People who keep a large planted freshwater aquarium in a living room want it to look like furniture. They need an aquarium with a matching cabinet: smooth fronts without handles, and no sight of the waterline, the tank's bottom joint, hoses or plugs. The owner feeds daily, cleans the glass weekly and services the filter every few months, alone. The tank stays full for years, in a damp, splashed place on floors that are rarely level.

The filter and lamps are finished units that we supply. The filter must come out from under the tank, so that it can be lifted straight up. Plugs and switches must not share a space with water pipes. The tank takes the nominal 580 l place in our range. That is a class name; the water that counts is in the table.

The maker is a furniture factory that also bonds tanks. It doesn't cut or drill glass, and it can pay for moulding tools only for pieces up to about 150 mm.

| Subject | Target or limit |
|---|---|
| Outside, closed | at most 1,800 × 680 × 1,600 mm (length, depth, height) |
| Water at working level | at least 420 l |
| Water, gravel and wood | 520 kg, permanently |
| Heaviest load carried in | 140 kg (four people) |
| Floor out of level | up to 10 mm |
| Filter | 240 × 240 × 535 mm, 20 kg full, 16/22 mm hoses |
| Lamps | two, 1,330 × 100 × 15 mm, 24 V, with pull-out end brackets |
| Feed opening | at least 90 × 60 mm clear, covers in place |
| Bottles | 8 kg, up to 160 mm tall, reached from the front |
| Loss through an opened return hose, filter supply shut | at most 3 l |
| Volume | 1,000 a year |
| Works cost, without filter and lamps | at most €1,500 |

# The design

**What the water asks for**

1. **Size.** I choose 1,600 × 600 × 1,420 mm. The tank is 1,570 × 570 mm inside, less a corner shaft, so its water surface is 0.87 m². At 541 mm depth it holds 472 l. The full 1,800 mm length would add about 11 kg of glass and widen each large cabinet bay by 100 mm, for water that nobody asked for. More depth would add glass as well.

2. **Load cases.** Filled to the rim by mistake, the water is 571 mm deep and presses with 5.6 kPa at the bottom. The 520 kg of contents and about 125 kg of tank put 6.9 kPa on the cabinet. Everything together comes to about 780 kg.

3. **Two loads to carry.** The whole product weighs 230 kg empty, so tank and cabinet must travel separately. The tank has a flat board under it and slides onto the levelled cabinet. Its plumbing goes in afterwards.

**Glass that holds for years**

4. **12 mm walls.** A vertical strip of the front, held at top and bottom, sees 0.064 × 5,600 × 0.571² = 117 N·m per metre, which is 4.9 MPa in 12 mm glass. I allow 6 MPa for a load that never comes off. 10 mm glass would reach 7 MPa, and 15 mm throughout would bring the tank to about 150 kg, over the carrying limit.

5. **A braced rim.** The rim has to hold 5,600 × 0.571 / 6 = 533 N/m. A 50 × 12 mm glass strip runs along each long wall, at the rear as far as the shaft, and two cross braces tie them together 600 mm apart. The strip then bends with 533 × 0.6² / 8 = 24 N·m, or 4.8 MPa. Without the cross braces it would span 1,570 mm and see about 33 MPa.

6. **Glass grades.** The walls are low-iron glass for a clear view. The bottom pane is ordinary float, which saves money where nobody looks. All glass is bought cut and ground, and the bottom pane drilled.

**A cabinet that carries the front wall**

7. **Four uprights.** Two 18 mm partitions stand between a 25 mm floor and a 25 mm top, and two 22 mm sides cover the ends of both, all in painted exterior plywood. They make two 668 mm bays and a narrow centre bay. Top and floor enter 6 mm rebates in the sides, so the load passes over solid shoulders.

8. **Fronts over the top's edge.** The fronts cover the top's front edge, so the top ends 21 mm behind the cabinet's face. The front pane therefore stands ahead of it. A 12 mm plywood tank base, rebated to 6 mm over the fronts, reaches forward under the pane, with 5 mm of closed-cell foam between board and glass.

9. **A stiff front edge.** A thicker top would add weight over its whole area. Instead I glue a 25 × 60 mm rail on edge under the top's front, in each wide bay. It makes the edge 85 mm deep instead of 25, and a strip of that width (85/25)³ = 39 times stiffer. I estimate 0.15 to 0.3 mm of sag at the edge, still to be tested.

10. **Eight feet.** M10 feet stand beside the uprights, where a hex key reaches them through the floor from inside. If only four bear, each carries 195 kg against a rating of 300 kg.

**Opening without handles**

11. **Push latches.** Finger grips cut into the fronts would leave visible gaps. The fronts stand 3 mm off the carcass. A 2 mm press frees a latch, which throws the front 35 mm out. Each 18 mm MDF door hangs on three concealed hinges and opens to 110°.

12. **Filter tray.** On a fixed floor, the canister would have only 120 mm above it, and 60 mm at the top rail, too little to lift it out of its place. It stands on a tray that draws out 375 mm, which brings its rear at least 7 mm ahead of the tank. It passes 23 mm under the top rail. The tray's drip well is 250 mm from front to back and holds the 240 mm canister in its place. In a well of 320 mm it could stand 70 mm further back, with its rear still 63 mm under the tank.

13. **Bottle rack.** The centre front pulls a 170 mm wide rack forward. Bottles leave through 180 mm high windows in its sides, over a 40 mm lip. Glides on the partitions steady the tall rack near its top.

**Water on the left, mains on the right**

14. **Supply through the bottom.** An intake over the rim would need priming. A bulkhead in the bottom pane floods the filter as soon as its valve opens. The price is a joint under water, and a tank that can drain through it.

15. **Return through a dry shaft.** The return hose rises through a glass shaft in the rear left corner. Black shaft walls hide it from the front, but it would still show through the clear left end pane. A 164 mm wide strip of the black background film therefore covers that pane across the shaft's width. Its pipe hooks over the shaft wall. A 3 mm hole at the waterline lets air in and breaks the siphon. If algae block it, an opened hose drains the tank to the nozzle, about 53 l, so a second air inlet has to be worked out before release.

16. **Dry right bay.** Socket strip, lamp drivers and controller sit here. Leads reach it through the partitions, and hang in loops so that drips fall off first.

**Hiding the edges**

17. **Aluminium bands.** An 80 mm frame on the rim covers the waterline, with its lower edge 5 mm below it. Once 4.4 l have evaporated, the line shows; if that happens between weekly cleanings, the frame must be deeper. A 40 mm band covers the bottom joint. The frame's hollow rib is also the ledge for covers and lamp brackets.

18. **Two covers.** They are far beyond the size of moulding tool we can pay for, so they are folded from 1.52 mm aluminium sheet, about 2.2 kg each. A removable T-shaped bearer carries their inner ends. Covers, bearer and lamps lift out for cleaning; whether one person then reaches the bottom, 616 mm below the frame's top, is to be tested. A small moulded flap in the right cover serves for feeding.

**Making 1,000 a year**

- Boards: routed from stock thicknesses with round inside corners, edge holes drilled in a jig, then painted. That the paint keeps out years of damp and splashes is not shown yet and needs a long wet test.
- Frame, band, plinth and bearer: extruded, sawn, brushed and anodised. One frame section serves all four sides.
- Covers: laser-cut and folded, with corner reliefs.
- Flap, bezel, corner keys, lamp cradles, clips and strainer in ABS, and nozzle in PVC: moulded, with thin walls and draft. Pin holes in flap and bezel are drilled afterwards, so their tools need no side cores.
- Return pipe: PVC tube, bent hot to a 35 mm radius.
- Intake pipe, spacer under the bulkhead and flap pin: sawn from tube and rod.
- Foam, rubber and film: cut from sheet.
- Bought: glass, hinges, latches, runners, feet, cams, bulkhead, valve, hoses and all electrical units.

**Order of assembly**

1. Fit plinth, feet and runners to the floor, then the glued rack.
2. Add partitions, backs, the top with rails, latches and lamp drivers, then the sides. Lock the cams; fit shelf and tray.
3. On tank base and foam, bond panes, shaft and braces. Let them cure and test with water, the drain hole plugged.
4. Add background and shaft films, lower band, clips, cradles and upper frame.
5. Level the cabinet and slide the tank on.
6. Fit bulkhead, valve, pipes, socket strip, controller, filter and hoses.
7. Hang the doors; lay in lamps, bearer and covers.

**Check against the brief**

| Target | Verdict |
|---|---|
| Outside size | Met: 1,600 × 600 mm, 1,423 mm high over the feed flap's rim; up to 12 mm more with the feet wound out |
| Water | Met: 472 l; within the 520 kg, 78 kg of gravel would displace 30 l and leave 442 l |
| 520 kg of contents | To be tested; walls and rim strips at about 5 MPa by hand sums, feet within their rating; the drilled bottom pane, and the top's lasting sag behind its stiffened edge, still to be calculated |
| Heaviest load | Met: about 125 kg, the tank without covers |
| Uneven floor | Met: each foot levels over 20 mm |
| Filter | Size, hoses and straight lift met, with at least 7 mm between canister and tank; 20 kg on the tray to be tested, on runners rated 40 kg a pair |
| Lamps | Met: both lie under the covers, in the 1,568 mm between the end ledges |
| Feed opening | Met: about 101 × 68 mm between the open flap's lugs, pin and front ledge |
| Bottles | Size met, with 20 mm to spare in the window; the rear 127 mm of each window stays inside the cabinet, so the last bottles must be slid forward; 8 kg to be tested |
| Return hose | To be tested: 1.5 mm of water over 0.87 m² is 1.3 l, plus what stands in the hose; missed if the air hole is blocked, with about 53 l, until a second air inlet is added |
| Plugs apart from pipes | Met: plugs and switches in the right bay, pipes in the left |
| Volume | Not shown: the processes above are chosen for 1,000 a year, but machine and curing times are still to be added up |
| Cost | Not costed, which must be done against the €1,500 before release; folded covers, plain float below, one frame section and standard fittings serve it |

**Weak spots**

Two changes needed before release are not yet in the model: a supply that closes by itself, and a second air inlet in the return pipe.

- If the intake hose comes off with the valve open, the tank drains to the intake pipe's mouth, about 360 l. The valve must be shut before any service. Before release, the supply must also be made to close by itself if a hose comes off; this need is missed. A valve that shuts on excess flow could hardly tell a leak from normal running: with the hose off at the valve, 0.72 m of water drives at most 0.5 l/s through the 13 mm bore, and the filter is rated at 0.43 l/s. Still to be worked out is a shut-off that a leak sensor trips and that closes without mains, with its room under the tank and its switchgear in the dry bay.
- The canister clears the tank by only 7 mm when it stands against the rear edge of the tray's well. The tolerances of runners, tray and canister must be set against this before release. The short well also has room for only about 0.2 l of drips round the canister, where one of 320 mm would hold 0.4 l.
- The pull in the front bottom seam depends on how firm the foam is. I estimate 0.03 to 0.08 MPa, to be tested. If this seam lets go, the tank bursts, so before release foam and seam must pass a lasting test, filled to the rim.
- The 580 l name flatters the tank: it holds 499 l to the rim.

design.py (build123d, millimetres) builds the pieces and their assembly, and ends with product, the parts list, where each made piece names the folder of its shop programs. Part 1 of 2:

FILE: design.py
"""Aquarium of nominally 580 l on a handleless cabinet: bonded glass, aluminium trim, routed boards."""
from math import cos, degrees, radians, sin, sqrt, tan

from build123d import *

LENGTH, DEPTH, HEIGHT = 1600, 600, 1420

# Cabinet: the fronts are moisture-resistant MDF, lacquered all round; the carcass is exterior plywood, painted on faces and edges
CABINET_H = 775
BOARD, SIDE_T, DECK, THIN, BACK_T = 18, 22, 25, 12, 6
REBATE, PLAY, END_PLAY, GLUE_PLAY, TIGHT = 6, 0.4, 0.6, 0.1, 0.08
PLINTH_Z, PLINTH_H = 10, 60
CENTRE_W, GAP, EASE = 200, 2, 1.5
LINE_W, LINE_DEPTH = 4, 6
RELEASE, PUSH_GAP, LATCH_IN, EJECT = 2, 3, 4, 35  # a pressed front frees its latch, and meets the carcass before the latch bottoms
BACK_Y = 287
BACK_WINDOW, BACK_WINDOW_Z, CORNER_R, PASS_D, PASS_Y = (200, 80), 230, 20, 50, 250  # cable openings in backs and partitions
TOP_RAIL_H, TOP_RAIL_DOWELS = 60, (-300, -100, 100, 300)
BASE_Z = PLINTH_Z + PLINTH_H
FLOOR_Z, CEILING_Z, MID_Z = BASE_Z + DECK, CABINET_H - DECK, (BASE_Z + CABINET_H) / 2
SIDE_H, BAY_H = CABINET_H - BASE_Z, CEILING_Z - FLOOR_Z
DOOR_Y = -DEPTH / 2 + BOARD
FRONT_Y = DOOR_Y + PUSH_GAP
CARCASS_D, CARCASS_Y = DEPTH / 2 - FRONT_Y, (DEPTH / 2 + FRONT_Y) / 2
SIDE_X, PARTITION_X = LENGTH / 2 - SIDE_T, (CENTRE_W + GAP) / 2
DECK_L = 2 * (SIDE_X + REBATE)
BAY_W = SIDE_X - PARTITION_X - BOARD / 2
BAY_X = SIDE_X - BAY_W / 2
DOOR_X = LENGTH / 2 - GAP  # the hinge edge lies a gap inside the side's face
DOOR_W, DOOR_H = DOOR_X - CENTRE_W / 2 - GAP, SIDE_H - 2 * GAP
TOP_RAIL_Y, TOP_RAIL_Z = FRONT_Y + DECK / 2, CEILING_Z - TOP_RAIL_H
BACK_W, CENTRE_BACK_W = BAY_W + REBATE - 1, 2 * PARTITION_X - BOARD - 1
BACK_H = BAY_H + 2 * REBATE - END_PLAY

# Fittings, to the 32 mm furniture system
SCREW_D, SCREW_L, PILOT_D, PILOT_DEPTH, CLEAR_D = 3.5, 16, 2.5, 15, 3.8
CAM_D, CAM_DEPTH, CAM_BACK, CAM_YS = 15, 13.5, 34, (-160, 160)
BOLT_D, BOLT_L, BOLT_PILOT, BOLT_DROP = 6.3, 11, 5, 9
DOWEL_D, DOWEL_L, DOWEL_IN, DOWEL_YS = 8, 35, 16, (-240, 0, 240)
SYSTEM, SYSTEM_BACK, PIN_D, PIN_IN, PIN_ROW, PIN_Y = 32, 37, 5, 10, 7, 240
CUP_D, CUP_DEPTH, CUP_SCREWS, CUP_SCREW_BACK = 35, 13, 48, 6
HINGE_LAP = 15  # full-overlay hinge on a 0 plate: the door laps the side by this and the boring distance
HINGE_ZS, PIVOT_EDGE, ARM_W, ARM_R, ARM_ANGLE, PLATE_T, SWING = (-250, 170, 250), 8.4, 12, 19, 193, 2, 110
LATCH_X, LATCH_L, LATCH_SCREWS, LATCH_DROP, PLUNGER_D = 170, 70, 28, 8, 8
RUNNER_L, RUNNER_W, RUNNER_H, STROKE = 500, 53, 19, 375
SLIDER_SCREW, SLIDER_HOLE = (4, 30), (4.5, 9)  # ISO 10642 M4, fitted with thread lock, and its hole and countersink
RUNNER_SCREW_YS, RUNNER_SCREW_L, RUNNER_THREADS, TAB, TAB_AT = (-220, -156, 156, 220), 20, 360, 6, (14, -135)
FOOT_XS, FOOT_Y, FOOT_D, FOOT_PITCH, STUD_Z = (-725, -145, 145, 725), 235, 10, 1.5, 82
SLEEVE_D, SLEEVE_L, SLEEVE_BOSS, SLEEVE_SCREWS, CAP_L = 13, 18, 12, 36, 5
STRIKE, FRONT_SCREW_L, FRONT_HOLE = (20, 14, 1), 25, 7  # the wide holes let the centre front be set
CUP_EDGE = DOOR_X - SIDE_X - HINGE_LAP + CUP_D / 2
DOOR_PUSH = -degrees(PUSH_GAP / (DOOR_W - PIVOT_EDGE))
LATCH_Y = DOOR_Y + STRIKE[2] + LATCH_IN + LATCH_L / 2

# Pull-outs and shelf
RACK_W, RACK_D, RACK_H, RACK_PITCH, RACK_RUNNERS = 170, 520, 600, 260, 100
RACK_WINDOW, RACK_SCREWS = (180, 440), (100, 300)
GUIDE_D, GUIDE_T, GUIDE_PLAY, GUIDE_YS, GUIDE_Z = 20, 5, 0.3, (-240, -160), 690
TRAY_X, TRAY_W, TRAY_RUNNERS, WELL, WELL_Y, GRIP = -430, 400, 280, (360, 250), -35, (120, 28)  # the well keeps the filter forward, clear of the tank
SHELF_D = 540
RACK_Y, RACK_Z = DOOR_Y + RACK_D / 2, FLOOR_Z + RUNNER_H
RACK_INSIDE = RACK_W - 2 * (THIN - REBATE)
RACK_MID = RACK_Z + (RACK_H + DECK) / 2

# Aluminium trim
WALL, FRAME_H, BAND_H, BAND_Z, TAPE = 2, 80, 40, 780, 1
CHAMBER_W, KEY_L = 12, 50
PLINTH_BOX, PLINTH_FLANGE, FLANGE_T, PLINTH_SCREW_IN = 24, 46, 3, 36
PLINTH_SCREWS = {LENGTH: (-690, -230, 230, 690), DEPTH: (-100, 100)}
SHEET, COVER_H, COVER_GAP, COVER_R, DEBURR = 1.52, 22, 1, 3, 0.4
BEARER_W, BEARER_L, PEG_D, PEG_L, PEG_HOLE, PEG_X, PEG_Y = 40, 588, 3, 10, 3.5, 12, 289
FINGER_D, FINGER_Y, VENT, VENT_Y, VENT_PITCH, VENTS = 25, -240, (80, 6), 260, 100, 7
FLAP_X, FLAP_Y, BEZEL, RIM, FLAP_T = 660, -190, (124, 96), 8, 3
SKIN, DRAFT = 2, 1  # wall and draft of the mouldings
FLAP_GAP, FLAP_SWING, FLAP_TAIL, LUG = 0.5, 105, 4, (3, 12, 7)
FLAP_PIN_D, FLAP_HOLE, FLAP_PIN_DROP = 4, 4.2, 2.5
COVER_W, COVER_D = (LENGTH - FLANGE_T) / 2 - WALL - 2 * COVER_GAP, DEPTH - 2 * (WALL + COVER_GAP)
COVER_X, COVER_END_H, LEDGE_Z = (COVER_W + FLANGE_T) / 2 + COVER_GAP, COVER_H - FLANGE_T, HEIGHT - COVER_H
FEED = (BEZEL[0] - 2 * RIM, BEZEL[1] - 2 * RIM)
COLLAR = (FEED[0] + 2 * FLAP_T, FEED[1] + 2 * FLAP_T)
FLAP_AXIS = FEED[1] / 2 - (FLAP_T + FLAP_PIN_DROP) * tan(radians(FLAP_SWING / 2))

# Tank
GLASS, UNDERLAY = 12, 5
SEAM, RIM_Z, WATER_Z, FILM = 2, 1375, 1345, 0.3
BRACE_W, CROSS_W, CROSS_X, SHAFT_W, SHAFT_T = 50, 100, 300, 140, 8
SHAFT_HOLE, SHAFT_AT, DRAIN_AT, CUT_OUT = 60, (-715, 210), (-590, 200), 70
STOPPER_T, PIPE_NOTCH, LEAD_SLIT, LEAD_X = 10, 40, (5, 30), -730
TANK_L, TANK_D = LENGTH - 2 * (WALL + TAPE), DEPTH - 2 * (WALL + TAPE)
INNER_L, INNER_D = TANK_L - 2 * GLASS, TANK_D - 2 * GLASS
TANK_Z = CABINET_H + THIN + UNDERLAY
BED_Z = TANK_Z + GLASS
PANE_H = RIM_Z - BED_Z - SEAM
SHAFT_X, SHAFT_Y = -INNER_L / 2 + SEAM + SHAFT_W, INNER_D / 2 - 2 * SEAM - SHAFT_W
SHAFT_FILM_W = TANK_D / 2 - SHAFT_Y + SHAFT_T
BRACE_Y, BRACE_Z = INNER_D / 2 - SEAM - BRACE_W / 2, RIM_Z - 2 * GLASS - SEAM
FRONT_BRACE_L, REAR_BRACE_L = INNER_L - 2 * SEAM, INNER_L / 2 - SHAFT_X - 2 * SEAM
FRAME_Z = HEIGHT - FRAME_H
CHAMBER_Z = RIM_Z + TAPE + WALL - FRAME_Z
CHAMBER_H = FRAME_H - COVER_H - WALL - CHAMBER_Z

# Plumbing and equipment: G3/4 bulkhead, tails for 16/22 hose
THREAD_D, DRAIN_D, FLANGE_D, SEAL_T, STEM_L, SOCKET = 26.44, 28, 48, 3, 100, 20
SPACER_D, SPACER_WALL, NUT_DROP = 32, 2.4, 4  # the back nut hangs below the top, where a spanner reaches it
INTAKE_D, INTAKE_L, RETURN_D, PIPE_WALL, BEND_R, SIPHON_HOLE = 25, 120, 16, 1.5, 35, 3
DRY_LEG, WET_LEG, SPOUT, CLIP_H, CLIP_GRIP, CLIP_MOUTH, CLIP_DROPS = 200, 35, 50, 12, 0.2, 13.5, (40, 140)
CAGE_W, CAGE_H, SLOT_W, SLOT_L, SLOTS, RIB_W, RIB_GRIP = 22, 90, 3.5, 85, 10, 3, 0.2
NOZZLE_L, NOZZLE_BORE, TAIL_SOCKET, BARB_D, BARBS = 40, 12, 14, 18, 4
VALVE_L, VALVE_WASHER, TAIL_D, TAIL_L, HOSE_D, HOSE_BORE, HOSE_ON = 70, (24, 17, 2.5), 17, 30, 22, 16, 25
FILTER_W, FILTER_H, ELBOW_D, ELBOW_H, ELBOW_XS, ELBOW_Y = 240, 535, 30, 40, (20, 80), 60
LAMP, LAMP_Y, CRADLE_L, CRADLE_H, BRACKET_W = (1330, 100, 15), 80, 30, 10, 60
# Everything that switches or takes a plug is in the dry right bay
DRIVER, DRIVER_XS, DRIVER_Y, DRIVER_SCREWS = (63, 190, 38), (260, 340), 20, 210
STRIP, STRIP_Y, STRIP_Z, STRIP_SCREWS, SOCKET_PITCH, RECESS = (240, 50, 45), 60, 600, 260, 55, 17
CONTROLLER, CONTROLLER_Y, CONTROLLER_SCREWS = (110, 70, 30), -165, 130
CORD_D, SADDLE_AT, SADDLE_SCREWS = 8, (400, 255), 28
FLANGE_H, WASHER_T, NUT_H, THREAD_PITCH, SQUEEZE = 4, 2, 12, 1.814, 0.5
BORE = RETURN_D - 2 * PIPE_WALL
FLANGE_Z = BED_Z + SEAL_T - SQUEEZE
VALVE_Z, INTAKE_Z = FLANGE_Z - STEM_L - SOCKET, FLANGE_Z + FLANGE_H
NUT_Z = CEILING_Z - NUT_DROP
SPACER_L = TANK_Z - WASHER_T - NUT_Z
VALVE_SEAT = SOCKET - VALVE_WASHER[2] + SQUEEZE
HOOK_Z = RIM_Z - sqrt((BEND_R - RETURN_D / 2) ** 2 - (SHAFT_T / 2) ** 2)

UP = (Align.CENTER, Align.CENTER, Align.MIN)
DOWN = (Align.CENTER, Align.CENTER, Align.MAX)
SIGNS = (-1, 1)
FOOT_POINTS = [(x, s * FOOT_Y) for x in FOOT_XS for s in SIGNS]
SLEEVE_POINTS = [Pos(x + s * SLEEVE_SCREWS / 2, y) for x, y in FOOT_POINTS for s in SIGNS]
RUNNERS = [(TRAY_X + s * TRAY_RUNNERS / 2, RACK_Y) for s in SIGNS] + [(s * RACK_RUNNERS / 2, RACK_Y + LATCH_IN) for s in SIGNS]
RUNNER_POINTS = [(x, y + along) for x, y in RUNNERS for along in RUNNER_SCREW_YS]
SADDLE_POINTS = [(SADDLE_AT[0], SADDLE_AT[1] + s * SADDLE_SCREWS / 2) for s in SIGNS]
LATCHES = [(-LATCH_X, TOP_RAIL_Z), (0, CEILING_Z), (LATCH_X, TOP_RAIL_Z)]
TOP_RAIL_POINTS = [(s * BAY_X + x, TOP_RAIL_Y) for s in SIGNS for x in TOP_RAIL_DOWELS]
STRIP_POINTS = [(MID_Z - STRIP_Z, y + s * pitch / 2) for y, pitch in ((STRIP_Y, STRIP_SCREWS), (CONTROLLER_Y, CONTROLLER_SCREWS)) for s in SIGNS]
PLATE_POINTS = [(s * z + k * SYSTEM / 2, FRONT_Y + SYSTEM_BACK) for z in HINGE_ZS[1:] for s in SIGNS for k in SIGNS]  # for both hands
DRIVER_POINTS = [(x, DRIVER_Y + s * DRIVER_SCREWS / 2) for x in DRIVER_XS for s in SIGNS]
RAILS = {LENGTH: [Rot(0, 0, a) * Pos(0, -DEPTH / 2) for a in (0, 180)],
         DEPTH: [Rot(0, 0, a) * Pos(0, -LENGTH / 2) for a in (90, 270)]}
PLINTH_POINTS = [rail * Pos(x, PLINTH_SCREW_IN) for n in RAILS for rail in RAILS[n] for x in PLINTH_SCREWS[n]]
SHAFT_WALLS = [Pos(SHAFT_X - SHAFT_W / 2, SHAFT_Y - SHAFT_T / 2, BED_Z + SEAM),
               Pos(SHAFT_X - SHAFT_T / 2, SHAFT_Y + SEAM + SHAFT_W / 2, BED_Z + SEAM) * Rot(0, 0, 90)]
DECK_GROOVE, SIDE_GROOVE = ((0, BACK_Y - PLAY / 2, length, BACK_T + PLAY) for length in (DECK_L, SIDE_H))
SIDE_REBATES = [(s * (SIDE_H - DECK) / 2, CARCASS_Y, DECK, CARCASS_D) for s in SIGNS]
BASE_REBATE = (0, (FRONT_Y - TANK_D / 2) / 2, TANK_L, FRONT_Y + TANK_D / 2)
RACK_LEVELS = [DECK + n * RACK_PITCH - RACK_H / 2 for n in range(3)]
RACK_WINDOWS = [(z + RACK_PITCH / 2, 0) for z in RACK_LEVELS[:2]]
RACK_REBATES = [((DECK - RACK_H) / 2, 0, DECK, RACK_D)] + [(0, s * (RACK_D - THIN) / 2, RACK_H, THIN) for s in SIGNS]
RACK_GROOVES = [(z - (THIN - PLAY) / 2, 0, THIN + PLAY, RACK_D) for z in RACK_LEVELS[1:]]
SHELF_GROOVES = [(0, s * PIN_Y, BAY_W, PIN_D + 1) for s in SIGNS]


def bore(places, d, depth=None):
    with Locations(*places):
        Hole(d / 2, depth)


def sink(places, d, head):
    with Locations(*places):
        CounterSinkHole(d / 2, head / 2, counter_sink_angle=90)


def groove(*grooves):
    """Grooves and rebates, each as its middle x, y and its sizes along x and y."""
    for x, y, length, width in grooves:
        with Locations((x, y)):
            Box(length, width, REBATE, align=DOWN, mode=Mode.SUBTRACT)


def grid(dx, dy, z=0):
    return [(i * dx / 2, j * dy / 2, z) for i in SIGNS for j in SIGNS]


def panel_ends(length, ys):
    """Frames on the two ends of a board's inner face, x pointing out of the board."""
    return [Pos(s * length / 2, y) * Rot(0, 0, 90 - 90 * s) for s in SIGNS for y in ys]


CAM_SEAT, BOLT_SEAT = Pos(-CAM_BACK, 0), Pos(0, 0, -BOLT_DROP) * Rot(0, -90, 0)


def cam_holes(length):
    ends = panel_ends(length, CAM_YS)
    bore([end * CAM_SEAT for end in ends], CAM_D, CAM_DEPTH)
    bore([end * BOLT_SEAT for end in ends], DOWEL_D, CAM_BACK)


def shelf_holes():
    with GridLocations(SYSTEM, 2 * PIN_Y, PIN_ROW, 2):
        Hole(PIN_D / 2, PIN_IN)


def mitre(length):
    for s in SIGNS:
        split(bisect_by=Plane((s * length / 2, 0, 0), z_dir=(-s, -1, 0)))


# Boards lie with their inner face on z = 0; on the uprights x is the height.
def make_board(length, width, thickness):
    with BuildPart() as board:
        Box(length, width, thickness, align=DOWN)
    return board.part


def make_deck():
    with BuildPart() as deck:
        with Locations((0, CARCASS_Y)):
            Box(DECK_L, CARCASS_D, DECK, align=DOWN)
        groove(DECK_GROOVE)
        cam_holes(DECK_L)
        bore([(s * PARTITION_X, y) for s in SIGNS for y in CAM_YS], BOLT_PILOT, BOLT_L + 1)
        bore([(s * PARTITION_X, y) for s in SIGNS for y in DOWEL_YS], DOWEL_D, DOWEL_IN + 1)
    return deck.part


def make_floor():
    with BuildPart() as floor:
        add(make_deck())
        bore(FOOT_POINTS, SLEEVE_D)
        bore(RUNNER_POINTS, PILOT_D, RUNNER_SCREW_L - 1)
        bore([Pos(0, 0, -DECK) * p for p in PLINTH_POINTS + SLEEVE_POINTS], PILOT_D, PILOT_DEPTH)
    return floor.part


def make_top():
    """Lies upside down, so left and right change places."""
    with BuildPart() as top:
        add(make_deck())
        bore([(-x, y) for x, y in (SHAFT_AT, DRAIN_AT)], CUT_OUT)
        bore([(-x, y) for x, y in DRIVER_POINTS] + [(s * LATCH_SCREWS / 2, TOP_RAIL_Y) for s in SIGNS], PILOT_D, PILOT_DEPTH)
        bore([(-x, y) for x, y in SADDLE_POINTS], PILOT_D, RUNNER_SCREW_L - 1)
        bore(TOP_RAIL_POINTS, DOWEL_D, DOWEL_IN + 1)
    return top.part


def make_top_rail():
    """Glued on edge under the top's front, over each wide bay; it carries the door's latch."""
    upper, lower = (Pos(0, s * TOP_RAIL_H / 2, -DECK / 2) * Rot(-90 * s, 0, 0) for s in (1, -1))
    with BuildPart() as rail:
        Box(BAY_W - END_PLAY, TOP_RAIL_H, DECK, align=DOWN)
        bore([Pos(x, 0) * upper for x in TOP_RAIL_DOWELS], DOWEL_D, DOWEL_L - DOWEL_IN + 1)
        bore([Pos(LATCH_X - BAY_X + s * LATCH_SCREWS / 2, 0) * lower for s in SIGNS], PILOT_D, PILOT_DEPTH)
    return rail.part


def make_tank_base():
    """Lies upside down. Hidden by the band, it reaches over the doors and carries all four walls of the tank."""
    with BuildPart() as base:
        Box(TANK_L, TANK_D, THIN, align=DOWN)
        groove(BASE_REBATE)
        bore([(-x, y) for x, y in (SHAFT_AT, DRAIN_AT)], CUT_OUT)
    return base.part


def make_side():
    with BuildPart() as side:
        with Locations((0, CARCASS_Y)):
            Box(SIDE_H, CARCASS_D, SIDE_T, align=DOWN)
        groove(SIDE_GROOVE, *SIDE_REBATES)
        bore([(s * (BAY_H / 2 + BOLT_DROP), y, -REBATE) for s in SIGNS for y in CAM_YS], BOLT_PILOT, BOLT_L + 1)
        bore(PLATE_POINTS, PILOT_D, PILOT_DEPTH)
        shelf_holes()
    return side.part


def make_partition():
    with BuildPart() as partition:
        with Locations((0, CARCASS_Y)):
            Box(BAY_H, CARCASS_D, BOARD, align=DOWN)
        cam_holes(BAY_H)
        bore([end * BOLT_SEAT for end in panel_ends(BAY_H, DOWEL_YS)], DOWEL_D, DOWEL_L - DOWEL_IN + 1)
        bore([(s * BACK_WINDOW_Z, PASS_Y) for s in SIGNS], PASS_D)
        bore([(s * (GUIDE_Z - MID_Z), y) for s in SIGNS for y in GUIDE_YS], BOLT_PILOT)
        bore(STRIP_POINTS, PILOT_D, PILOT_DEPTH)
        shelf_holes()
    return partition.part


def make_back():
    with BuildPart() as back:
        Box(BACK_W, BACK_H, BACK_T, align=DOWN)
        with BuildSketch(), GridLocations(0, 2 * BACK_WINDOW_Z, 1, 2):
            RectangleRounded(*BACK_WINDOW, CORNER_R)
        extrude(amount=-BACK_T, mode=Mode.SUBTRACT)
    return back.part


def make_centre_back():
    return make_board(CENTRE_BACK_W, BACK_H, BACK_T)


def make_shelf():
    """Grooves in the underside sit over the pins, so that it can't slide out."""
    with BuildPart() as shelf:
        add(make_board(BAY_W - 2, SHELF_D, BOARD))
        groove(*SHELF_GROOVES)
    return shelf.part


def make_front(width):
    with BuildPart() as front:
        Box(width, DOOR_H, BOARD, align=DOWN)
        fillet(front.edges() - front.edges().filter_by(Axis.Z), EASE)
    return front.part


def make_door(up):
    """The hinge edge is at -x; up is the sign of y at the top, where two hinges share the pull."""
    with BuildPart() as door:
        add(make_front(DOOR_W))
        with Locations((0, 0, -BOARD)):
            Box(DOOR_W, LINE_W, LINE_DEPTH, align=UP, mode=Mode.SUBTRACT)
        cup_x = -DOOR_W / 2 + CUP_EDGE
        bore([(cup_x, up * z) for z in HINGE_ZS], CUP_D, CUP_DEPTH)
        bore([(cup_x + CUP_SCREW_BACK, up * z + s * CUP_SCREWS / 2) for z in HINGE_ZS for s in SIGNS], PILOT_D, PILOT_DEPTH)
    return door.part


def make_left_door():
    return make_door(-1)


def make_right_door():
    return make_door(1)

def make_centre_front():
    with BuildPart() as front:
        add(make_front(CENTRE_W))
        bore([(x, y + RACK_MID - MID_Z) for x, y, _ in grid(*RACK_SCREWS)], PILOT_D, PILOT_DEPTH)
    return front.part


def make_rack_side():
    with BuildPart() as side:
        Box(RACK_H, RACK_D, THIN, align=DOWN)
        groove(*RACK_REBATES, *RACK_GROOVES)
        with BuildSketch(), Locations(*RACK_WINDOWS):
            RectangleRounded(*RACK_WINDOW, CORNER_R)
        extrude(amount=-THIN, mode=Mode.SUBTRACT)
    return side.part


def make_rack_back():
    return make_board(RACK_INSIDE, RACK_H - DECK, THIN)


def make_rack_front():
    with BuildPart() as front:
        add(make_rack_back())
        bore(grid(*RACK_SCREWS), FRONT_HOLE)
    return front.part

def make_rack_base():
    with BuildPart() as base:
        Box(RACK_INSIDE, RACK_D, DECK, align=DOWN)
        sink(grid(RACK_RUNNERS, RUNNER_THREADS), *SLIDER_HOLE)
    return base.part


def make_rack_shelf():
    return make_board(RACK_INSIDE - END_PLAY, RACK_D - 2 * THIN - END_PLAY, THIN)


GRIP_Y = (WELL_Y - (RUNNER_L + WELL[1]) / 2) / 2


def make_tray():
    """The screws stand outside the drip well."""
    with BuildPart() as tray:
        Box(TRAY_W, RUNNER_L, DECK, align=DOWN)
        with BuildSketch(), Locations((0, WELL_Y)):
            RectangleRounded(*WELL, CORNER_R)
        extrude(amount=BOARD - DECK, mode=Mode.SUBTRACT)
        with BuildSketch(), Locations((0, GRIP_Y)):
            SlotOverall(*GRIP)
        extrude(amount=-DECK, mode=Mode.SUBTRACT)
        sink(grid(TRAY_RUNNERS, RUNNER_THREADS), *SLIDER_HOLE)
    return tray.part


# Profiles run along x, their show face on y = 0.
def plinth_section():
    with BuildSketch() as section:
        Rectangle(PLINTH_BOX, PLINTH_H, align=Align.MIN)
        with Locations((0, PLINTH_H - FLANGE_T)):
            Rectangle(PLINTH_FLANGE, FLANGE_T, align=Align.MIN)
        with Locations((WALL, WALL)):
            Rectangle(PLINTH_BOX - 2 * WALL, PLINTH_H - WALL - FLANGE_T, align=Align.MIN, mode=Mode.SUBTRACT)
    return section.sketch


def frame_section():
    with BuildSketch() as section:
        Rectangle(WALL, FRAME_H, align=Align.MIN)
        with Locations((0, CHAMBER_Z - WALL)):
            Rectangle(CHAMBER_W + 2 * WALL, CHAMBER_H + 2 * WALL, align=Align.MIN)
        with Locations((WALL, CHAMBER_Z)):
            Rectangle(CHAMBER_W, CHAMBER_H, align=Align.MIN, mode=Mode.SUBTRACT)
    return section.sketch


def band_section():
    with BuildSketch() as section:
        Rectangle(WALL, BAND_H, align=Align.MIN)
    return section.sketch


def bearer_section():
    with BuildSketch() as section:
        Rectangle(BEARER_W, FLANGE_T, align=UP[1:])
        Rectangle(FLANGE_T, COVER_H, align=UP[1:])
    return section.sketch


def make_rail(section, length):
    with BuildPart() as rail:
        with BuildSketch(Plane.YZ):
            add(section)
        extrude(amount=length / 2, both=True)
        mitre(length)
    return rail.part


def make_plinth(length):
    with BuildPart() as plinth:
        add(make_rail(plinth_section(), length))
        sink([Pos(x, PLINTH_SCREW_IN, PLINTH_H - FLANGE_T) * Rot(180, 0, 0) for x in PLINTH_SCREWS[length]], CLEAR_D, 2 * SCREW_D)
    return plinth.part


def make_frame(length):
    return make_rail(frame_section(), length)


def make_long_frame():
    with BuildPart() as frame:
        add(make_frame(LENGTH))
        bore([(PEG_X, DEPTH / 2 - PEG_Y, LEDGE_Z - FRAME_Z)], PEG_HOLE, 2 * WALL)
    return frame.part


PEG_POINTS = [(s * PEG_Y, s * PEG_X) for s in SIGNS]


def make_bearer():
    """Carries the covers' inner edges. It lies on the ledges, placed by two pegs, and lifts out to free the lamps."""
    with BuildPart() as bearer:
        with BuildSketch(Plane.YZ):
            add(bearer_section())
        extrude(amount=BEARER_L / 2, both=True)
        bore(PEG_POINTS, PEG_D)
    return bearer.part


def make_band(length):
    return make_rail(band_section(), length)


def key_block(inset=0):
    """The corner key's outside, or with an inset the hollow under it."""
    width, length = CHAMBER_W - END_PLAY - 2 * inset, KEY_L - 2 * inset
    with BuildPart() as block:
        with BuildSketch(), Locations((inset, inset)):
            Rectangle(length, width, align=Align.MIN)
            Rectangle(width, length, align=Align.MIN)
        extrude(amount=CHAMBER_H - END_PLAY - inset, taper=DRAFT / 2)
    return block.part


def make_corner_key():
    with BuildPart() as key:
        add(key_block())
        add(key_block(SKIN), mode=Mode.SUBTRACT)
    return key.part


def cover_openings(feed):
    with BuildSketch() as openings:
        with Locations((0, FINGER_Y)):
            Circle(FINGER_D / 2)
        with Locations((0, VENT_Y)), GridLocations(VENT_PITCH, 0, VENTS, 1):
            SlotOverall(*VENT)
        if feed:
            with Locations((FLAP_X - COVER_X, FLAP_Y)):
                RectangleRounded(COLLAR[0] + 2 * PLAY, COLLAR[1] + 2 * PLAY, FLAP_T)
    return openings.sketch


def make_cover(feed=False):
    """A pan with four flanges turned down, shorter at the ends for bearer and lamp brackets; the inside bend radius is one thickness."""
    with BuildPart() as cover:
        for plane, span, run, height in ((Plane.XZ, COVER_W, COVER_D, COVER_END_H), (Plane.YZ, COVER_D, COVER_W, COVER_H)):
            with BuildSketch(plane):
                RectangleRounded(span, 4 * COVER_H, 2 * SHEET, align=DOWN[1:])
                with Locations((0, -SHEET)):
                    RectangleRounded(span - 2 * SHEET, 4 * COVER_H, SHEET, align=DOWN[1:], mode=Mode.SUBTRACT)
                Rectangle(span, height, align=DOWN[1:], mode=Mode.INTERSECT)
            extrude(amount=run / 2 - 2 * SHEET, both=True)
            fillet(cover.edges().group_by(Axis.Z)[0].group_by(SortBy.LENGTH)[0], COVER_R)
        extrude(cover_openings(feed), -SHEET, mode=Mode.SUBTRACT)
        chamfer(cover.edges().filter_by(GeomType.CIRCLE).group_by(SortBy.RADIUS)[-1], DEBURR)
    return cover.part


FLAP_W = FEED[0] - 2 * FLAP_GAP
FLAP_SEATS = [Pos(s * COLLAR[0] / 2, FLAP_AXIS, -FLAP_PIN_DROP) * Rot(0, -90 * s, 0) for s in SIGNS]


def make_bezel(drilled=True):
    with BuildPart() as bezel:
        with BuildSketch():
            RectangleRounded(*BEZEL, RIM / 2)
            Rectangle(*FEED, mode=Mode.SUBTRACT)
        extrude(amount=FLAP_T, taper=DRAFT)
        with BuildSketch():
            RectangleRounded(*COLLAR, FLAP_T)
            Rectangle(*FEED, mode=Mode.SUBTRACT)
        extrude(amount=-3 * FLAP_T, taper=DRAFT)
        with Locations((0, -FEED[1] / 2 + 1)):  # ledge for the flap
            Box(FEED[0] + FLAP_T, 2 * SKIN, FLAP_T, align=DOWN)
        if drilled:
            bore(FLAP_SEATS[:1], FLAP_HOLE)
    return bezel.part


def make_flap(drilled=True):
    front, back = -FEED[1] / 2 + FLAP_GAP, FLAP_AXIS + FLAP_TAIL
    with BuildPart() as flap:
        with BuildSketch():
            with Locations((0, (front + back) / 2)):
                RectangleRounded(FLAP_W, back - front, FLAP_GAP)
            with Locations((0, front + FINGER_D / 2 + RIM)):
                Circle(FINGER_D / 2, mode=Mode.SUBTRACT)
        extrude(amount=FLAP_T, taper=DRAFT)
        with BuildSketch(), Locations((0, back - LUG[1] / 2)), GridLocations(FLAP_W - LUG[0], 0, 2, 1):
            RectangleRounded(*LUG[:2], FLAP_GAP)
        extrude(amount=-LUG[2], taper=DRAFT)
        if drilled:
            bore(FLAP_SEATS[:1], FLAP_HOLE)
    return flap.part


def make_flap_pin():
    """Runs through bezel and flap; the edges of the cover's opening keep it in."""
    with BuildPart() as pin:
        Cylinder(FLAP_PIN_D / 2, COLLAR[0], align=UP)
    return pin.part


def make_cradle():
    inside = LAMP[1] + 1
    with BuildPart() as cradle:
        with BuildSketch():
            Rectangle(CRADLE_L, inside + 2 * SKIN)
        extrude(amount=CRADLE_H, taper=DRAFT)
        with BuildSketch(Plane.XY.offset(SKIN)):
            Rectangle(2 * CRADLE_L, inside)
        extrude(amount=CRADLE_H, taper=-DRAFT, mode=Mode.SUBTRACT)
    return cradle.part


def make_clip():
    """An open ring, a little closer than the pipe, on a foot that is bonded to the shaft wall; the mouth faces away from the foot."""
    reach = BEND_R - SHAFT_T / 2
    with BuildPart() as clip:
        with BuildSketch():
            Circle(RETURN_D / 2 - CLIP_GRIP + PIPE_WALL)
            Rectangle(reach, PIPE_WALL, align=(Align.MIN, Align.CENTER))
            with Locations((reach - PIPE_WALL / 2, 0)):
                Rectangle(PIPE_WALL, 2 * RETURN_D)
            Circle(RETURN_D / 2 - CLIP_GRIP, mode=Mode.SUBTRACT)
            Rectangle(RETURN_D, CLIP_MOUTH, align=(Align.MAX, Align.CENTER), mode=Mode.SUBTRACT)
        extrude(amount=CLIP_H / 2, taper=DRAFT / 2)
        mirror(about=Plane.XY)
    return clip.part


def strainer_block(wall):
    """Socket and cage: their inside, or with a wall their outside."""
    r = (INTAKE_D + END_PLAY) / 2 + wall
    with BuildPart() as block:
        Cone(r + SOCKET * tan(radians(DRAFT)), r, SOCKET + wall, align=UP)
        with BuildSketch(Plane.XY.offset(SOCKET)):
            RegularPolygon(CAGE_W / 2 + wall, SLOTS, major_radius=False, rotation=180 / SLOTS)
        extrude(amount=CAGE_H + wall, taper=DRAFT)
    return block.part


def strainer_room():
    """Two ribs in the socket are closer than the pipe."""
    with BuildPart() as room:
        add(strainer_block(0))
        with BuildSketch(Plane.YZ), Locations((INTAKE_D / 2, 0)):
            Polygon((1, 0), (1, SOCKET), (-RIB_GRIP, SOCKET), (0, RIB_W), align=None)
            mirror(about=Plane.YZ)
        extrude(amount=RIB_W / 2, both=True, mode=Mode.SUBTRACT)
    return room.part


def make_strainer():
    """The thin socket springs oval and grips the intake pipe by its ribs; about 20 N pull it off for rinsing."""
    with BuildPart() as strainer:
        add(strainer_block(PIPE_WALL))
        add(strainer_room(), mode=Mode.SUBTRACT)
        with BuildSketch(Plane.XY.offset(SOCKET + CAGE_H + PIPE_WALL)), PolarLocations(CAGE_W / 2 - 2 * SKIN, SLOTS):
            Rectangle(INTAKE_D / 2, SLOT_W, align=(Align.MIN, Align.CENTER))
        extrude(amount=-SLOT_L, taper=DRAFT / 2, mode=Mode.SUBTRACT)
    return strainer.part


def nozzle_room():
    """The inside: a socket that is cemented over the pipe, a shoulder and a cone."""
    with BuildPart() as room:
        Cone(RETURN_D / 2 + 0.15, RETURN_D / 2 + 0.02, SOCKET / 2, align=UP)
        with Locations((0, 0, SOCKET / 2)):
            Cone(RETURN_D / 2 - 1, NOZZLE_BORE / 2, NOZZLE_L - SOCKET / 2, align=UP)
    return room.part


def make_nozzle():
    with BuildPart() as nozzle:
        Cone(RETURN_D / 2 + SKIN, NOZZLE_BORE / 2 + SKIN, NOZZLE_L, align=UP)
        add(nozzle_room(), mode=Mode.SUBTRACT)
    return nozzle.part


def make_ring(outer, inner, height):
    with BuildPart() as ring:
        Cylinder(outer / 2, height, align=UP)
        Hole(inner / 2)
    return ring.part


def make_intake_pipe():
    return make_ring(INTAKE_D, INTAKE_D - 2 * PIPE_WALL, INTAKE_L)


def make_spacer():
    return make_ring(SPACER_D, SPACER_D - 2 * SPACER_WALL, SPACER_L)


SIPHON_SEAT = Pos(BEND_R, RETURN_D / 2, WATER_Z - HOOK_Z) * Rot(-90, 0, 0)


def make_return_bend():
    """The origin is the centre of the hook that lies over the shaft wall. A hole at the waterline breaks the siphon."""
    with BuildPart() as bend:
        with BuildLine(Plane.XZ):
            rise = Line((-BEND_R, -DRY_LEG), (-BEND_R, 0))
            JernArc(rise @ 1, rise % 1, BEND_R, -180)
            fall = Line((BEND_R, 0), (BEND_R, -WET_LEG))
            turn = JernArc(fall @ 1, fall % 1, BEND_R, 90)
            Line(turn @ 1, turn @ 1 + (SPOUT, 0, 0))
        with BuildSketch(Plane((-BEND_R, 0, -DRY_LEG))):
            Circle(RETURN_D / 2)
            Circle(BORE / 2, mode=Mode.SUBTRACT)
        sweep()
        bore([SIPHON_SEAT], SIPHON_HOLE, RETURN_D / 2)
    return bend.part


def make_seal():
    return make_ring(FLANGE_D, THREAD_D, SEAL_T)


def make_underlay():
    with BuildPart() as underlay:
        Box(TANK_L, TANK_D, UNDERLAY, align=UP)
        bore([SHAFT_AT, DRAIN_AT], CUT_OUT)
    return underlay.part


STOPPER_X, STOPPER_Y = SHAFT_X - SHAFT_T + SQUEEZE, SHAFT_Y - SQUEEZE


def make_shaft_stopper():
    """Closed-cell foam, squeezed round the pipe and into the shaft's mouth against drips, damp and fish; the origin is its front right corner."""
    with BuildPart() as stopper:
        with BuildSketch():
            Rectangle(INNER_L / 2 + STOPPER_X + SQUEEZE, INNER_D / 2 - STOPPER_Y + SQUEEZE, align=(Align.MAX, Align.MIN))
            with Locations((0, SHAFT_AT[1] - STOPPER_Y)):
                Rectangle(PIPE_NOTCH, RETURN_D - 2 * SQUEEZE, align=(Align.MAX, Align.CENTER), mode=Mode.SUBTRACT)
            with Locations((LEAD_X - STOPPER_X, 0)):
                Rectangle(*LEAD_SLIT, align=UP[1:], mode=Mode.SUBTRACT)
        extrude(amount=STOPPER_T)
    return stopper.part


def make_background():
    with BuildPart() as film:
        Box(TANK_L, RIM_Z - BAND_Z - BAND_H, FILM, align=UP)
    return film.part


def make_shaft_film():
    """Hides the shaft's pipe and leads behind the left end pane."""
    with BuildPart() as film:
        Box(SHAFT_FILM_W, RIM_Z - BAND_Z - BAND_H, FILM, align=UP)
    return film.part


# Bought: glass cut to size, sealants, and fittings and equipment by their outsides
def make_block(length, width, height):
    with BuildPart() as block:
        Box(length, width, height, align=UP)
    return block.part


def make_bottom_pane():
    with BuildPart() as pane:
        Box(TANK_L, TANK_D, GLASS, align=UP)
        bore([SHAFT_AT], SHAFT_HOLE)
        bore([DRAIN_AT], DRAIN_D)
    return pane.part


def make_bead(length, depth, width, height):
    with BuildPart() as bead:
        with BuildSketch():
            Rectangle(length, depth)
            Rectangle(length - 2 * width, depth - 2 * width, mode=Mode.SUBTRACT)
        extrude(amount=height)
    return bead.part


def make_seams():
    with BuildPart() as seams:
        add(make_bead(TANK_L, TANK_D, GLASS, SEAM))
        with Locations(*grid(TANK_L - GLASS, INNER_D - SEAM, SEAM)):
            Box(GLASS, SEAM, PANE_H, align=UP)
        for wall, ends in zip(SHAFT_WALLS, ([-1], SIGNS)):
            with Locations(Pos(0, 0, -BED_Z - SEAM) * wall):
                Box(SHAFT_W, SHAFT_T, SEAM, align=UP)
                with Locations(*[(s * (SHAFT_W + SEAM) / 2, 0) for s in ends]):
                    Box(SEAM, SHAFT_T, SEAM + PANE_H, align=UP)
        for s, length in zip(SIGNS, (INNER_L, INNER_L / 2 - SHAFT_X)):  # along the braces
            with Locations(((INNER_L - length) / 2, s * (INNER_D - SEAM) / 2, BRACE_Z - BED_Z)):
                Box(length, SEAM, GLASS, align=UP)
        with Locations(*grid(2 * CROSS_X, INNER_D - SEAM, RIM_Z - BED_Z)):
            Box(CROSS_W, SEAM, GLASS, align=DOWN)
    return seams.part


def make_screw(d, length, head, point=0):
    """Countersunk; a wood screw has a point."""
    with BuildPart() as screw:
        with BuildSketch(Plane.XZ):
            Polygon((0, 0), (0, -length), (0.15 if point else d / 2 - 0.4, -length), (d / 2, (point or 0.4) - length),
                    (d / 2, (d - head) / 2), (head / 2, 0), align=None)
        revolve(axis=Axis.Z)
    return screw.part


def make_wood_screw(length):
    return make_screw(SCREW_D, length, 2 * SCREW_D, 1.2 * SCREW_D)


def make_slider_screw():
    return make_screw(*SLIDER_SCREW, 2.24 * SLIDER_SCREW[0])


def make_front_screw():
    with BuildPart() as screw:
        add(make_screw(SCREW_D, FRONT_SCREW_L, SCREW_D + 0.1, 1.2 * SCREW_D))
        Cylinder(FRONT_HOLE, 2.5, align=UP)
    return screw.part


def make_pin(d, length):
    with BuildPart() as pin:
        Cylinder(d / 2, length, align=UP)
        chamfer(pin.edges().filter_by(GeomType.CIRCLE), d / 10)
    return pin.part


def make_shelf_pin():
    """The shelf's end traps the collar."""
    with BuildPart() as pin:
        add(make_pin(PIN_D + TIGHT, 2 * PIN_IN))
        with Locations((0, 0, PIN_IN)):
            Cylinder(PIN_D - 1, 0.5, align=UP)
    return pin.part


def make_cam():
    with BuildPart() as cam:
        Cylinder((CAM_D - PLAY) / 2, CAM_DEPTH, align=DOWN)
        with Locations((0, 0, -CAM_DEPTH)):
            Box(4, 7, CAM_DEPTH - BOLT_DROP + 3.5, align=UP, mode=Mode.SUBTRACT)
            Box(CAM_D, 4, CAM_DEPTH - BOLT_DROP + 2, align=(Align.MIN, Align.CENTER, Align.MIN), mode=Mode.SUBTRACT)
        Box(1.2, 8, 2, align=DOWN, mode=Mode.SUBTRACT)
    return cam.part


def make_cam_bolt():
    with BuildPart() as bolt:
        Cylinder(BOLT_D / 2, BOLT_L, align=DOWN)
        Cylinder(DOWEL_D / 2 - 0.1, CAM_BACK - CAM_D / 2 - 1, align=UP)
        Cylinder(2, CAM_BACK, align=UP)
        with Locations((0, 0, CAM_BACK)):
            Cylinder(3.4, 4)
    return bolt.part


def make_sleeve():
    with BuildPart() as sleeve:
        Cylinder((SLEEVE_D - PLAY) / 2, SLEEVE_L, align=UP)
        Box(SLEEVE_SCREWS + 12, 24, FLANGE_T, align=DOWN)
        Cylinder(8, SLEEVE_BOSS, align=DOWN)
        Hole(FOOT_D / 2)
        sink([Pos(s * SLEEVE_SCREWS / 2, 0, -FLANGE_T) * Rot(180, 0, 0) for s in SIGNS], CLEAR_D, 2 * SCREW_D)
    return sleeve.part


def make_foot():
    with BuildPart() as foot:
        Cylinder(20, PLINTH_Z, align=UP)
        Cylinder(FOOT_D / 2, STUD_Z, align=UP)
        with BuildSketch(Plane.XY.offset(STUD_Z)):
            RegularPolygon(2.5, 6, major_radius=False)
        extrude(amount=-6, mode=Mode.SUBTRACT)
    return foot.part


def make_cap():
    with BuildPart() as cap:
        Cylinder((SLEEVE_D + TIGHT) / 2, CAP_L, align=DOWN)
        Cylinder(SLEEVE_D / 2 + 2, 1, align=UP)
    return cap.part


def make_guide():
    """The head steadies the rack's side; it is set with a key through the partition."""
    with BuildPart() as guide:
        Cylinder(GUIDE_D / 2, GUIDE_T, align=DOWN)
        chamfer(guide.edges().sort_by(Axis.Z)[-1], GUIDE_T / 3)
        Cylinder(BOLT_D / 2, GUIDE_T + BOARD, align=DOWN)
        with BuildSketch(Plane.XY.offset(-GUIDE_T - BOARD)):
            RegularPolygon(1.5, 6, major_radius=False)
        extrude(amount=4, mode=Mode.SUBTRACT)
    return guide.part


def make_liner():
    with BuildPart() as liner:
        Cylinder((CUT_OUT - GLUE_PLAY) / 2, DECK, align=UP)
        Cylinder(CUT_OUT / 2 + FLANGE_T, SKIN, align=DOWN)
        Hole(CUT_OUT / 2 - SKIN)
    return liner.part


# The hinge is drawn about its pivot, for the right door: x toward the door's edge, y into the cabinet.
CUP_X, ON_SIDE = PIVOT_EDGE - CUP_EDGE, (Align.MAX, Align.MIN, Align.CENTER)

CUP_SEATS = [Pos(CUP_X - CUP_SCREW_BACK, BOARD / 2 + PLATE_T, s * CUP_SCREWS / 2) * Rot(-90, 0, 0) for s in SIGNS]
PLATE_X, PLATE_Y = PIVOT_EDGE + SIDE_X - DOOR_X, BOARD / 2 + PUSH_GAP + SYSTEM_BACK
PLATE_SEATS = [Pos(PLATE_X - PLATE_T, PLATE_Y, s * SYSTEM / 2) * Rot(0, -90, 0) for s in SIGNS]


def make_hinge_cup():
    opened = radians(ARM_ANGLE - SWING)
    with BuildPart() as cup:
        with BuildSketch(Plane.XZ.offset(-BOARD / 2)), Locations((CUP_X, 0)):
            Circle((CUP_D - PLAY) / 2)
        extrude(amount=CUP_DEPTH)
        with Locations((CUP_X - CUP_SCREW_BACK, (BOARD + PLATE_T) / 2)):
            Box(16, PLATE_T, CUP_SCREWS + 12)
        with Locations(((BOARD / 2 * cos(opened) + 1) / sin(opened), -3.5)):  # the pocket's end stops the arm
            Box(31, BOARD, ARM_W + 0.4, align=ON_SIDE, mode=Mode.SUBTRACT)
        Cylinder(1.2, ARM_W + 2)
        sink(CUP_SEATS, CLEAR_D, 2 * SCREW_D)
    return cup.part

def make_hinge_arm():
    with BuildPart() as arm:
        with BuildSketch():
            Circle(ARM_R + 1)
            Circle(ARM_R - 1, mode=Mode.SUBTRACT)
            Polygon((0, 0), (-1.5 * ARM_R, ARM_R), (-2 * ARM_R, -4), align=None, mode=Mode.INTERSECT)
            Rectangle(ARM_R / 2, 2, rotation=ARM_ANGLE, align=(Align.MIN, Align.CENTER))
            with Locations(Rot(0, 0, ARM_ANGLE) * Pos(ARM_R / 2, 0) * Rot(0, 0, 180 - ARM_ANGLE)):
                Rectangle(ARM_R / 2 + 1, 2, align=(Align.MIN, Align.CENTER))
            Circle(2)
            with Locations((PLATE_X, BOARD / 2 + 0.5)):
                Rectangle(ARM_W, PLATE_Y + 16, align=(Align.MAX, Align.MIN))
            Circle(1.25, mode=Mode.SUBTRACT)
        extrude(amount=ARM_W / 2, both=True)
        add(make_hinge_plate(), mode=Mode.SUBTRACT)
    return arm.part


def make_hinge_plate():
    """The arm slides onto its T-rail from the front and clips there."""
    with BuildPart() as plate:
        with Locations((PLATE_X, PLATE_Y - 10)):
            Box(PLATE_T, SYSTEM_BACK, SYSTEM + 14, align=ON_SIDE)
            Box(8, SYSTEM_BACK, 4, align=ON_SIDE)
            with Locations((-5, 0)):
                Box(3, SYSTEM_BACK, 8, align=ON_SIDE)
        sink(PLATE_SEATS, CLEAR_D, 2 * SCREW_D)
    return plate.part


def make_latch():
    with BuildPart() as latch:
        with Locations((0, TOP_RAIL_Y - LATCH_Y)):
            Box(LATCH_SCREWS + 12, 20, PLATE_T, align=DOWN)
            sink([Pos(s * LATCH_SCREWS / 2, 0, -PLATE_T) * Rot(180, 0, 0) for s in SIGNS], CLEAR_D, 2 * SCREW_D)
        Box(14, LATCH_L, LATCH_DROP + 7, align=DOWN)
        bore([Pos(0, -LATCH_L / 2, -LATCH_DROP) * Rot(90, 0, 0)], PLUNGER_D + 0.2, LATCH_L - 4)
    return latch.part


def make_runner():
    with BuildPart() as runner:
        Box(RUNNER_W, RUNNER_L, RUNNER_H - 2, align=UP)
        with Locations((0, 0, PLATE_T)):
            Box(RUNNER_W - 4, RUNNER_L, RUNNER_H - 6, align=UP, mode=Mode.SUBTRACT)
            Box(RUNNER_W - 12, RUNNER_L, RUNNER_H, align=UP, mode=Mode.SUBTRACT)
        with Locations(TAB_AT):  # stops both ends of the stroke
            Box(TAB, TAB, TAB, align=UP)
        sink([(0, y, PLATE_T) for y in RUNNER_SCREW_YS], CLEAR_D, 2 * SCREW_D)
    return runner.part


def make_slider():
    with BuildPart() as slider:
        with Locations((0, 0, PLATE_T + 0.05)):
            Box(RUNNER_W - 4.1, RUNNER_L, RUNNER_H - 6.1, align=UP)
            Box(RUNNER_W - 14, RUNNER_L, RUNNER_H - PLATE_T - 0.05, align=UP)
        with Locations((TAB_AT[0], TAB_AT[1] + STROKE / 2)):
            Box(TAB + 1, TAB + STROKE, TAB + 1, align=UP, mode=Mode.SUBTRACT)
        bore([(0, y) for y in RUNNER_SCREW_YS], 16)
        bore([(0, s * RUNNER_THREADS / 2) for s in SIGNS], SLIDER_SCREW[0])
    return slider.part


def make_bulkhead():
    with BuildPart() as bulkhead:
        Cylinder(THREAD_D / 2, STEM_L, align=DOWN)
        Cylinder(FLANGE_D / 2, FLANGE_H, align=UP)
        Cylinder(INTAKE_D / 2 + 4, SOCKET + FLANGE_H, align=UP)
        bore([(0, 0, SOCKET + FLANGE_H)], INTAKE_D + GLUE_PLAY, SOCKET)
        Hole(9)
    return bulkhead.part


def make_nut():
    with BuildPart() as nut:
        with BuildSketch():
            RegularPolygon(18, 6, major_radius=False)
            Circle(THREAD_D / 2, mode=Mode.SUBTRACT)
        extrude(amount=-NUT_H)
    return nut.part


def make_valve():
    with BuildPart() as valve:
        Cylinder(18, VALVE_L)
        Cylinder(TAIL_D / 2, VALVE_L / 2 + TAIL_L, align=DOWN)
        Sphere(12.05, mode=Mode.SUBTRACT)
        Hole(BORE / 2)
        bore([(0, 0, VALVE_L / 2)], THREAD_D, VALVE_L / 2 - VALVE_SEAT)
        Cylinder(4.05, 20, rotation=(90, 0, 0), align=UP, mode=Mode.SUBTRACT)
    return valve.part


def make_valve_lever():
    with BuildPart() as lever:
        Sphere(12)
        Cylinder(4, 26, rotation=(90, 0, 0), align=UP)
        with Locations((0, -26, -15)):
            Box(12, 8, 50)
        Hole(BORE / 2)
    return lever.part


FILTER_TAILS = [Pos(x, ELBOW_Y + ELBOW_D / 2 + TAIL_L, FILTER_H - ELBOW_D / 2) * Rot(-90, 0, 0) for x in ELBOW_XS]


def make_filter():
    """Its elbows point to the rear, where the hoses have room to bend."""
    with BuildPart() as canister:
        with BuildSketch():
            RectangleRounded(FILTER_W, FILTER_W, 40)
        extrude(amount=FILTER_H - ELBOW_H)
        fillet(canister.edges().group_by(Axis.Z)[-1], 15)
        with Locations(*[(x, ELBOW_Y) for x in ELBOW_XS]):
            Cylinder(ELBOW_D / 2, FILTER_H, align=UP)
        with Locations(*FILTER_TAILS):
            Cylinder(TAIL_D / 2, TAIL_L + ELBOW_D / 2, align=DOWN)
    return canister.part


def make_hose_tail():
    """The origin is where the pipe ends in it."""
    with BuildPart() as tail:
        Cylinder(HOSE_D / 2, TAIL_SOCKET, align=UP)
        Cylinder(HOSE_D / 2, SKIN, align=DOWN)
        with Locations(*[(0, 0, -SKIN - n * TAIL_L / BARBS) for n in range(BARBS)]):
            Cone(HOSE_BORE / 2, BARB_D / 2, TAIL_L / BARBS, align=DOWN)
        Cylinder((RETURN_D + GLUE_PLAY) / 2, TAIL_SOCKET, align=UP, mode=Mode.SUBTRACT)
        Hole(BORE / 2)
    return tail.part


def make_hose_clip():
    with BuildPart() as clip:
        add(make_ring(HOSE_D + 2, HOSE_D, 9))
        with Locations((-HOSE_D / 2 - 4.5, 0, 4.5)):
            Cylinder(4, HOSE_D, rotation=(90, 0, 0))
    return clip.part


def make_saddle():
    """Squeezes the supply cord against the top."""
    with BuildPart() as saddle:
        Box(12, SADDLE_SCREWS + 12, PLATE_T, align=UP)
        Box(12, CORD_D + 6, CORD_D + 2, align=UP)
        Box(12, CORD_D, CORD_D - 1, align=UP, mode=Mode.SUBTRACT)
        sink([(0, s * SADDLE_SCREWS / 2, PLATE_T) for s in SIGNS], CLEAR_D, 2 * SCREW_D)
    return saddle.part


def make_lamp():
    """Its pull-out brackets lie on the frame's ledge and end at its wall, so that it can neither tip nor slide."""
    ledge, reach = LEDGE_Z - RIM_Z - SKIN, LENGTH / 2 - WALL - COVER_GAP
    with BuildPart() as lamp:
        Box(*LAMP, align=UP)
        with Locations((LAMP[0] / 2, 0, LAMP[2])):
            Box(BRACKET_W / 2, BRACKET_W, ledge - LAMP[2] + PLATE_T, align=(Align.MAX, Align.CENTER, Align.MIN))
        with Locations((reach, 0, ledge)):
            Box(reach - LAMP[0] / 2, BRACKET_W, PLATE_T, align=(Align.MAX, Align.CENTER, Align.MIN))
        mirror(about=Plane.YZ)
    return lamp.part


def make_controller():
    with BuildPart() as controller:
        Box(*CONTROLLER, align=UP)
        Box(CONTROLLER_SCREWS + 16, CONTROLLER[1], PLATE_T, align=UP)
        with Locations((0, 0, CONTROLLER[2])):  # display
            Box(50, 25, 1, align=DOWN, mode=Mode.SUBTRACT)
            with GridLocations(80, 25, 2, 2):  # light on and off, and the timer's keys
                Cylinder(5, 2, align=UP)
        sink([(s * CONTROLLER_SCREWS / 2, 0, PLATE_T) for s in SIGNS], CLEAR_D, 2 * SCREW_D)
    return controller.part


def make_driver():
    with BuildPart() as driver:
        Box(*DRIVER, align=DOWN)
        Box(DRIVER[0], DRIVER_SCREWS + 16, PLATE_T, align=DOWN)
        sink([Pos(0, s * DRIVER_SCREWS / 2, -PLATE_T) * Rot(180, 0, 0) for s in SIGNS], CLEAR_D, 2 * SCREW_D)
    return driver.part


SOCKETS = [Pos(n * SOCKET_PITCH, 0, STRIP[2] - RECESS) for n in (-1, 0, 1)]


def make_plug(tight=0):
    """CEE 7/7"""
    with BuildPart() as plug:
        Cylinder(18, 35, align=UP)
        with GridLocations(19, 0, 2, 1):
            Cylinder(2.4 - tight / 2, 19, align=DOWN)
    return plug.part


def make_socket_strip():
    with BuildPart() as strip:
        Box(*STRIP, align=UP)
        Box(STRIP_SCREWS + 16, STRIP[1], PLATE_T, align=UP)
        with Locations((STRIP[0] / 2 - 20, 0, STRIP[2])):  # switch
            Box(14, 22, 4, align=UP)
        with Locations(*SOCKETS):
            add(make_plug(TIGHT), mode=Mode.SUBTRACT)
        sink([(s * STRIP_SCREWS / 2, 0, PLATE_T) for s in SIGNS], CLEAR_D, 2 * SCREW_D)
    return strip.part


if __name__ == "__main__":
    hands = [Pos(0, 0, MID_Z) * Rot(0, 180, 0), Pos(0, 0, MID_Z)]
    facing_back, facing_front, flipped = Rot(90, 0, 0) * Rot(0, 180, 0), Rot(90, 0, 0), Rot(180, 0, 0)
    decks = [Pos(0, 0, FLOOR_Z), Pos(0, 0, CEILING_Z) * Rot(0, 180, 0)]
    sides = [hand * Pos(SIDE_X, 0) * Rot(0, -90, 0) for hand in hands]
    partitions = [hand * Pos(PARTITION_X + BOARD / 2, 0) * Rot(0, 90, 0) for hand in hands]
    ends = [p * end for p in partitions for end in panel_ends(BAY_H, CAM_YS)]
    ends += [p * end for p in decks for end in panel_ends(DECK_L, CAM_YS)]
    cams, bolts = [end * CAM_SEAT for end in ends], [end * BOLT_SEAT for end in ends]
    dowels = [Pos(s * PARTITION_X, y, z) for z in (FLOOR_Z - DOWEL_IN, CEILING_Z + DOWEL_IN - DOWEL_L) for s in SIGNS for y in DOWEL_YS]
    dowels += [Pos(*p, CEILING_Z + DOWEL_IN - DOWEL_L) for p in TOP_RAIL_POINTS]
    top_rails = [Pos(s * BAY_X, TOP_RAIL_Y, CEILING_Z - TOP_RAIL_H / 2) * way * Pos(0, 0, DECK / 2) for s, way in zip(SIGNS, (facing_back, facing_front))]
    guides = [Pos(s * (RACK_W / 2 + GUIDE_PLAY), y, GUIDE_Z) * Rot(0, -90 * s, 0) for s in SIGNS for y in GUIDE_YS]
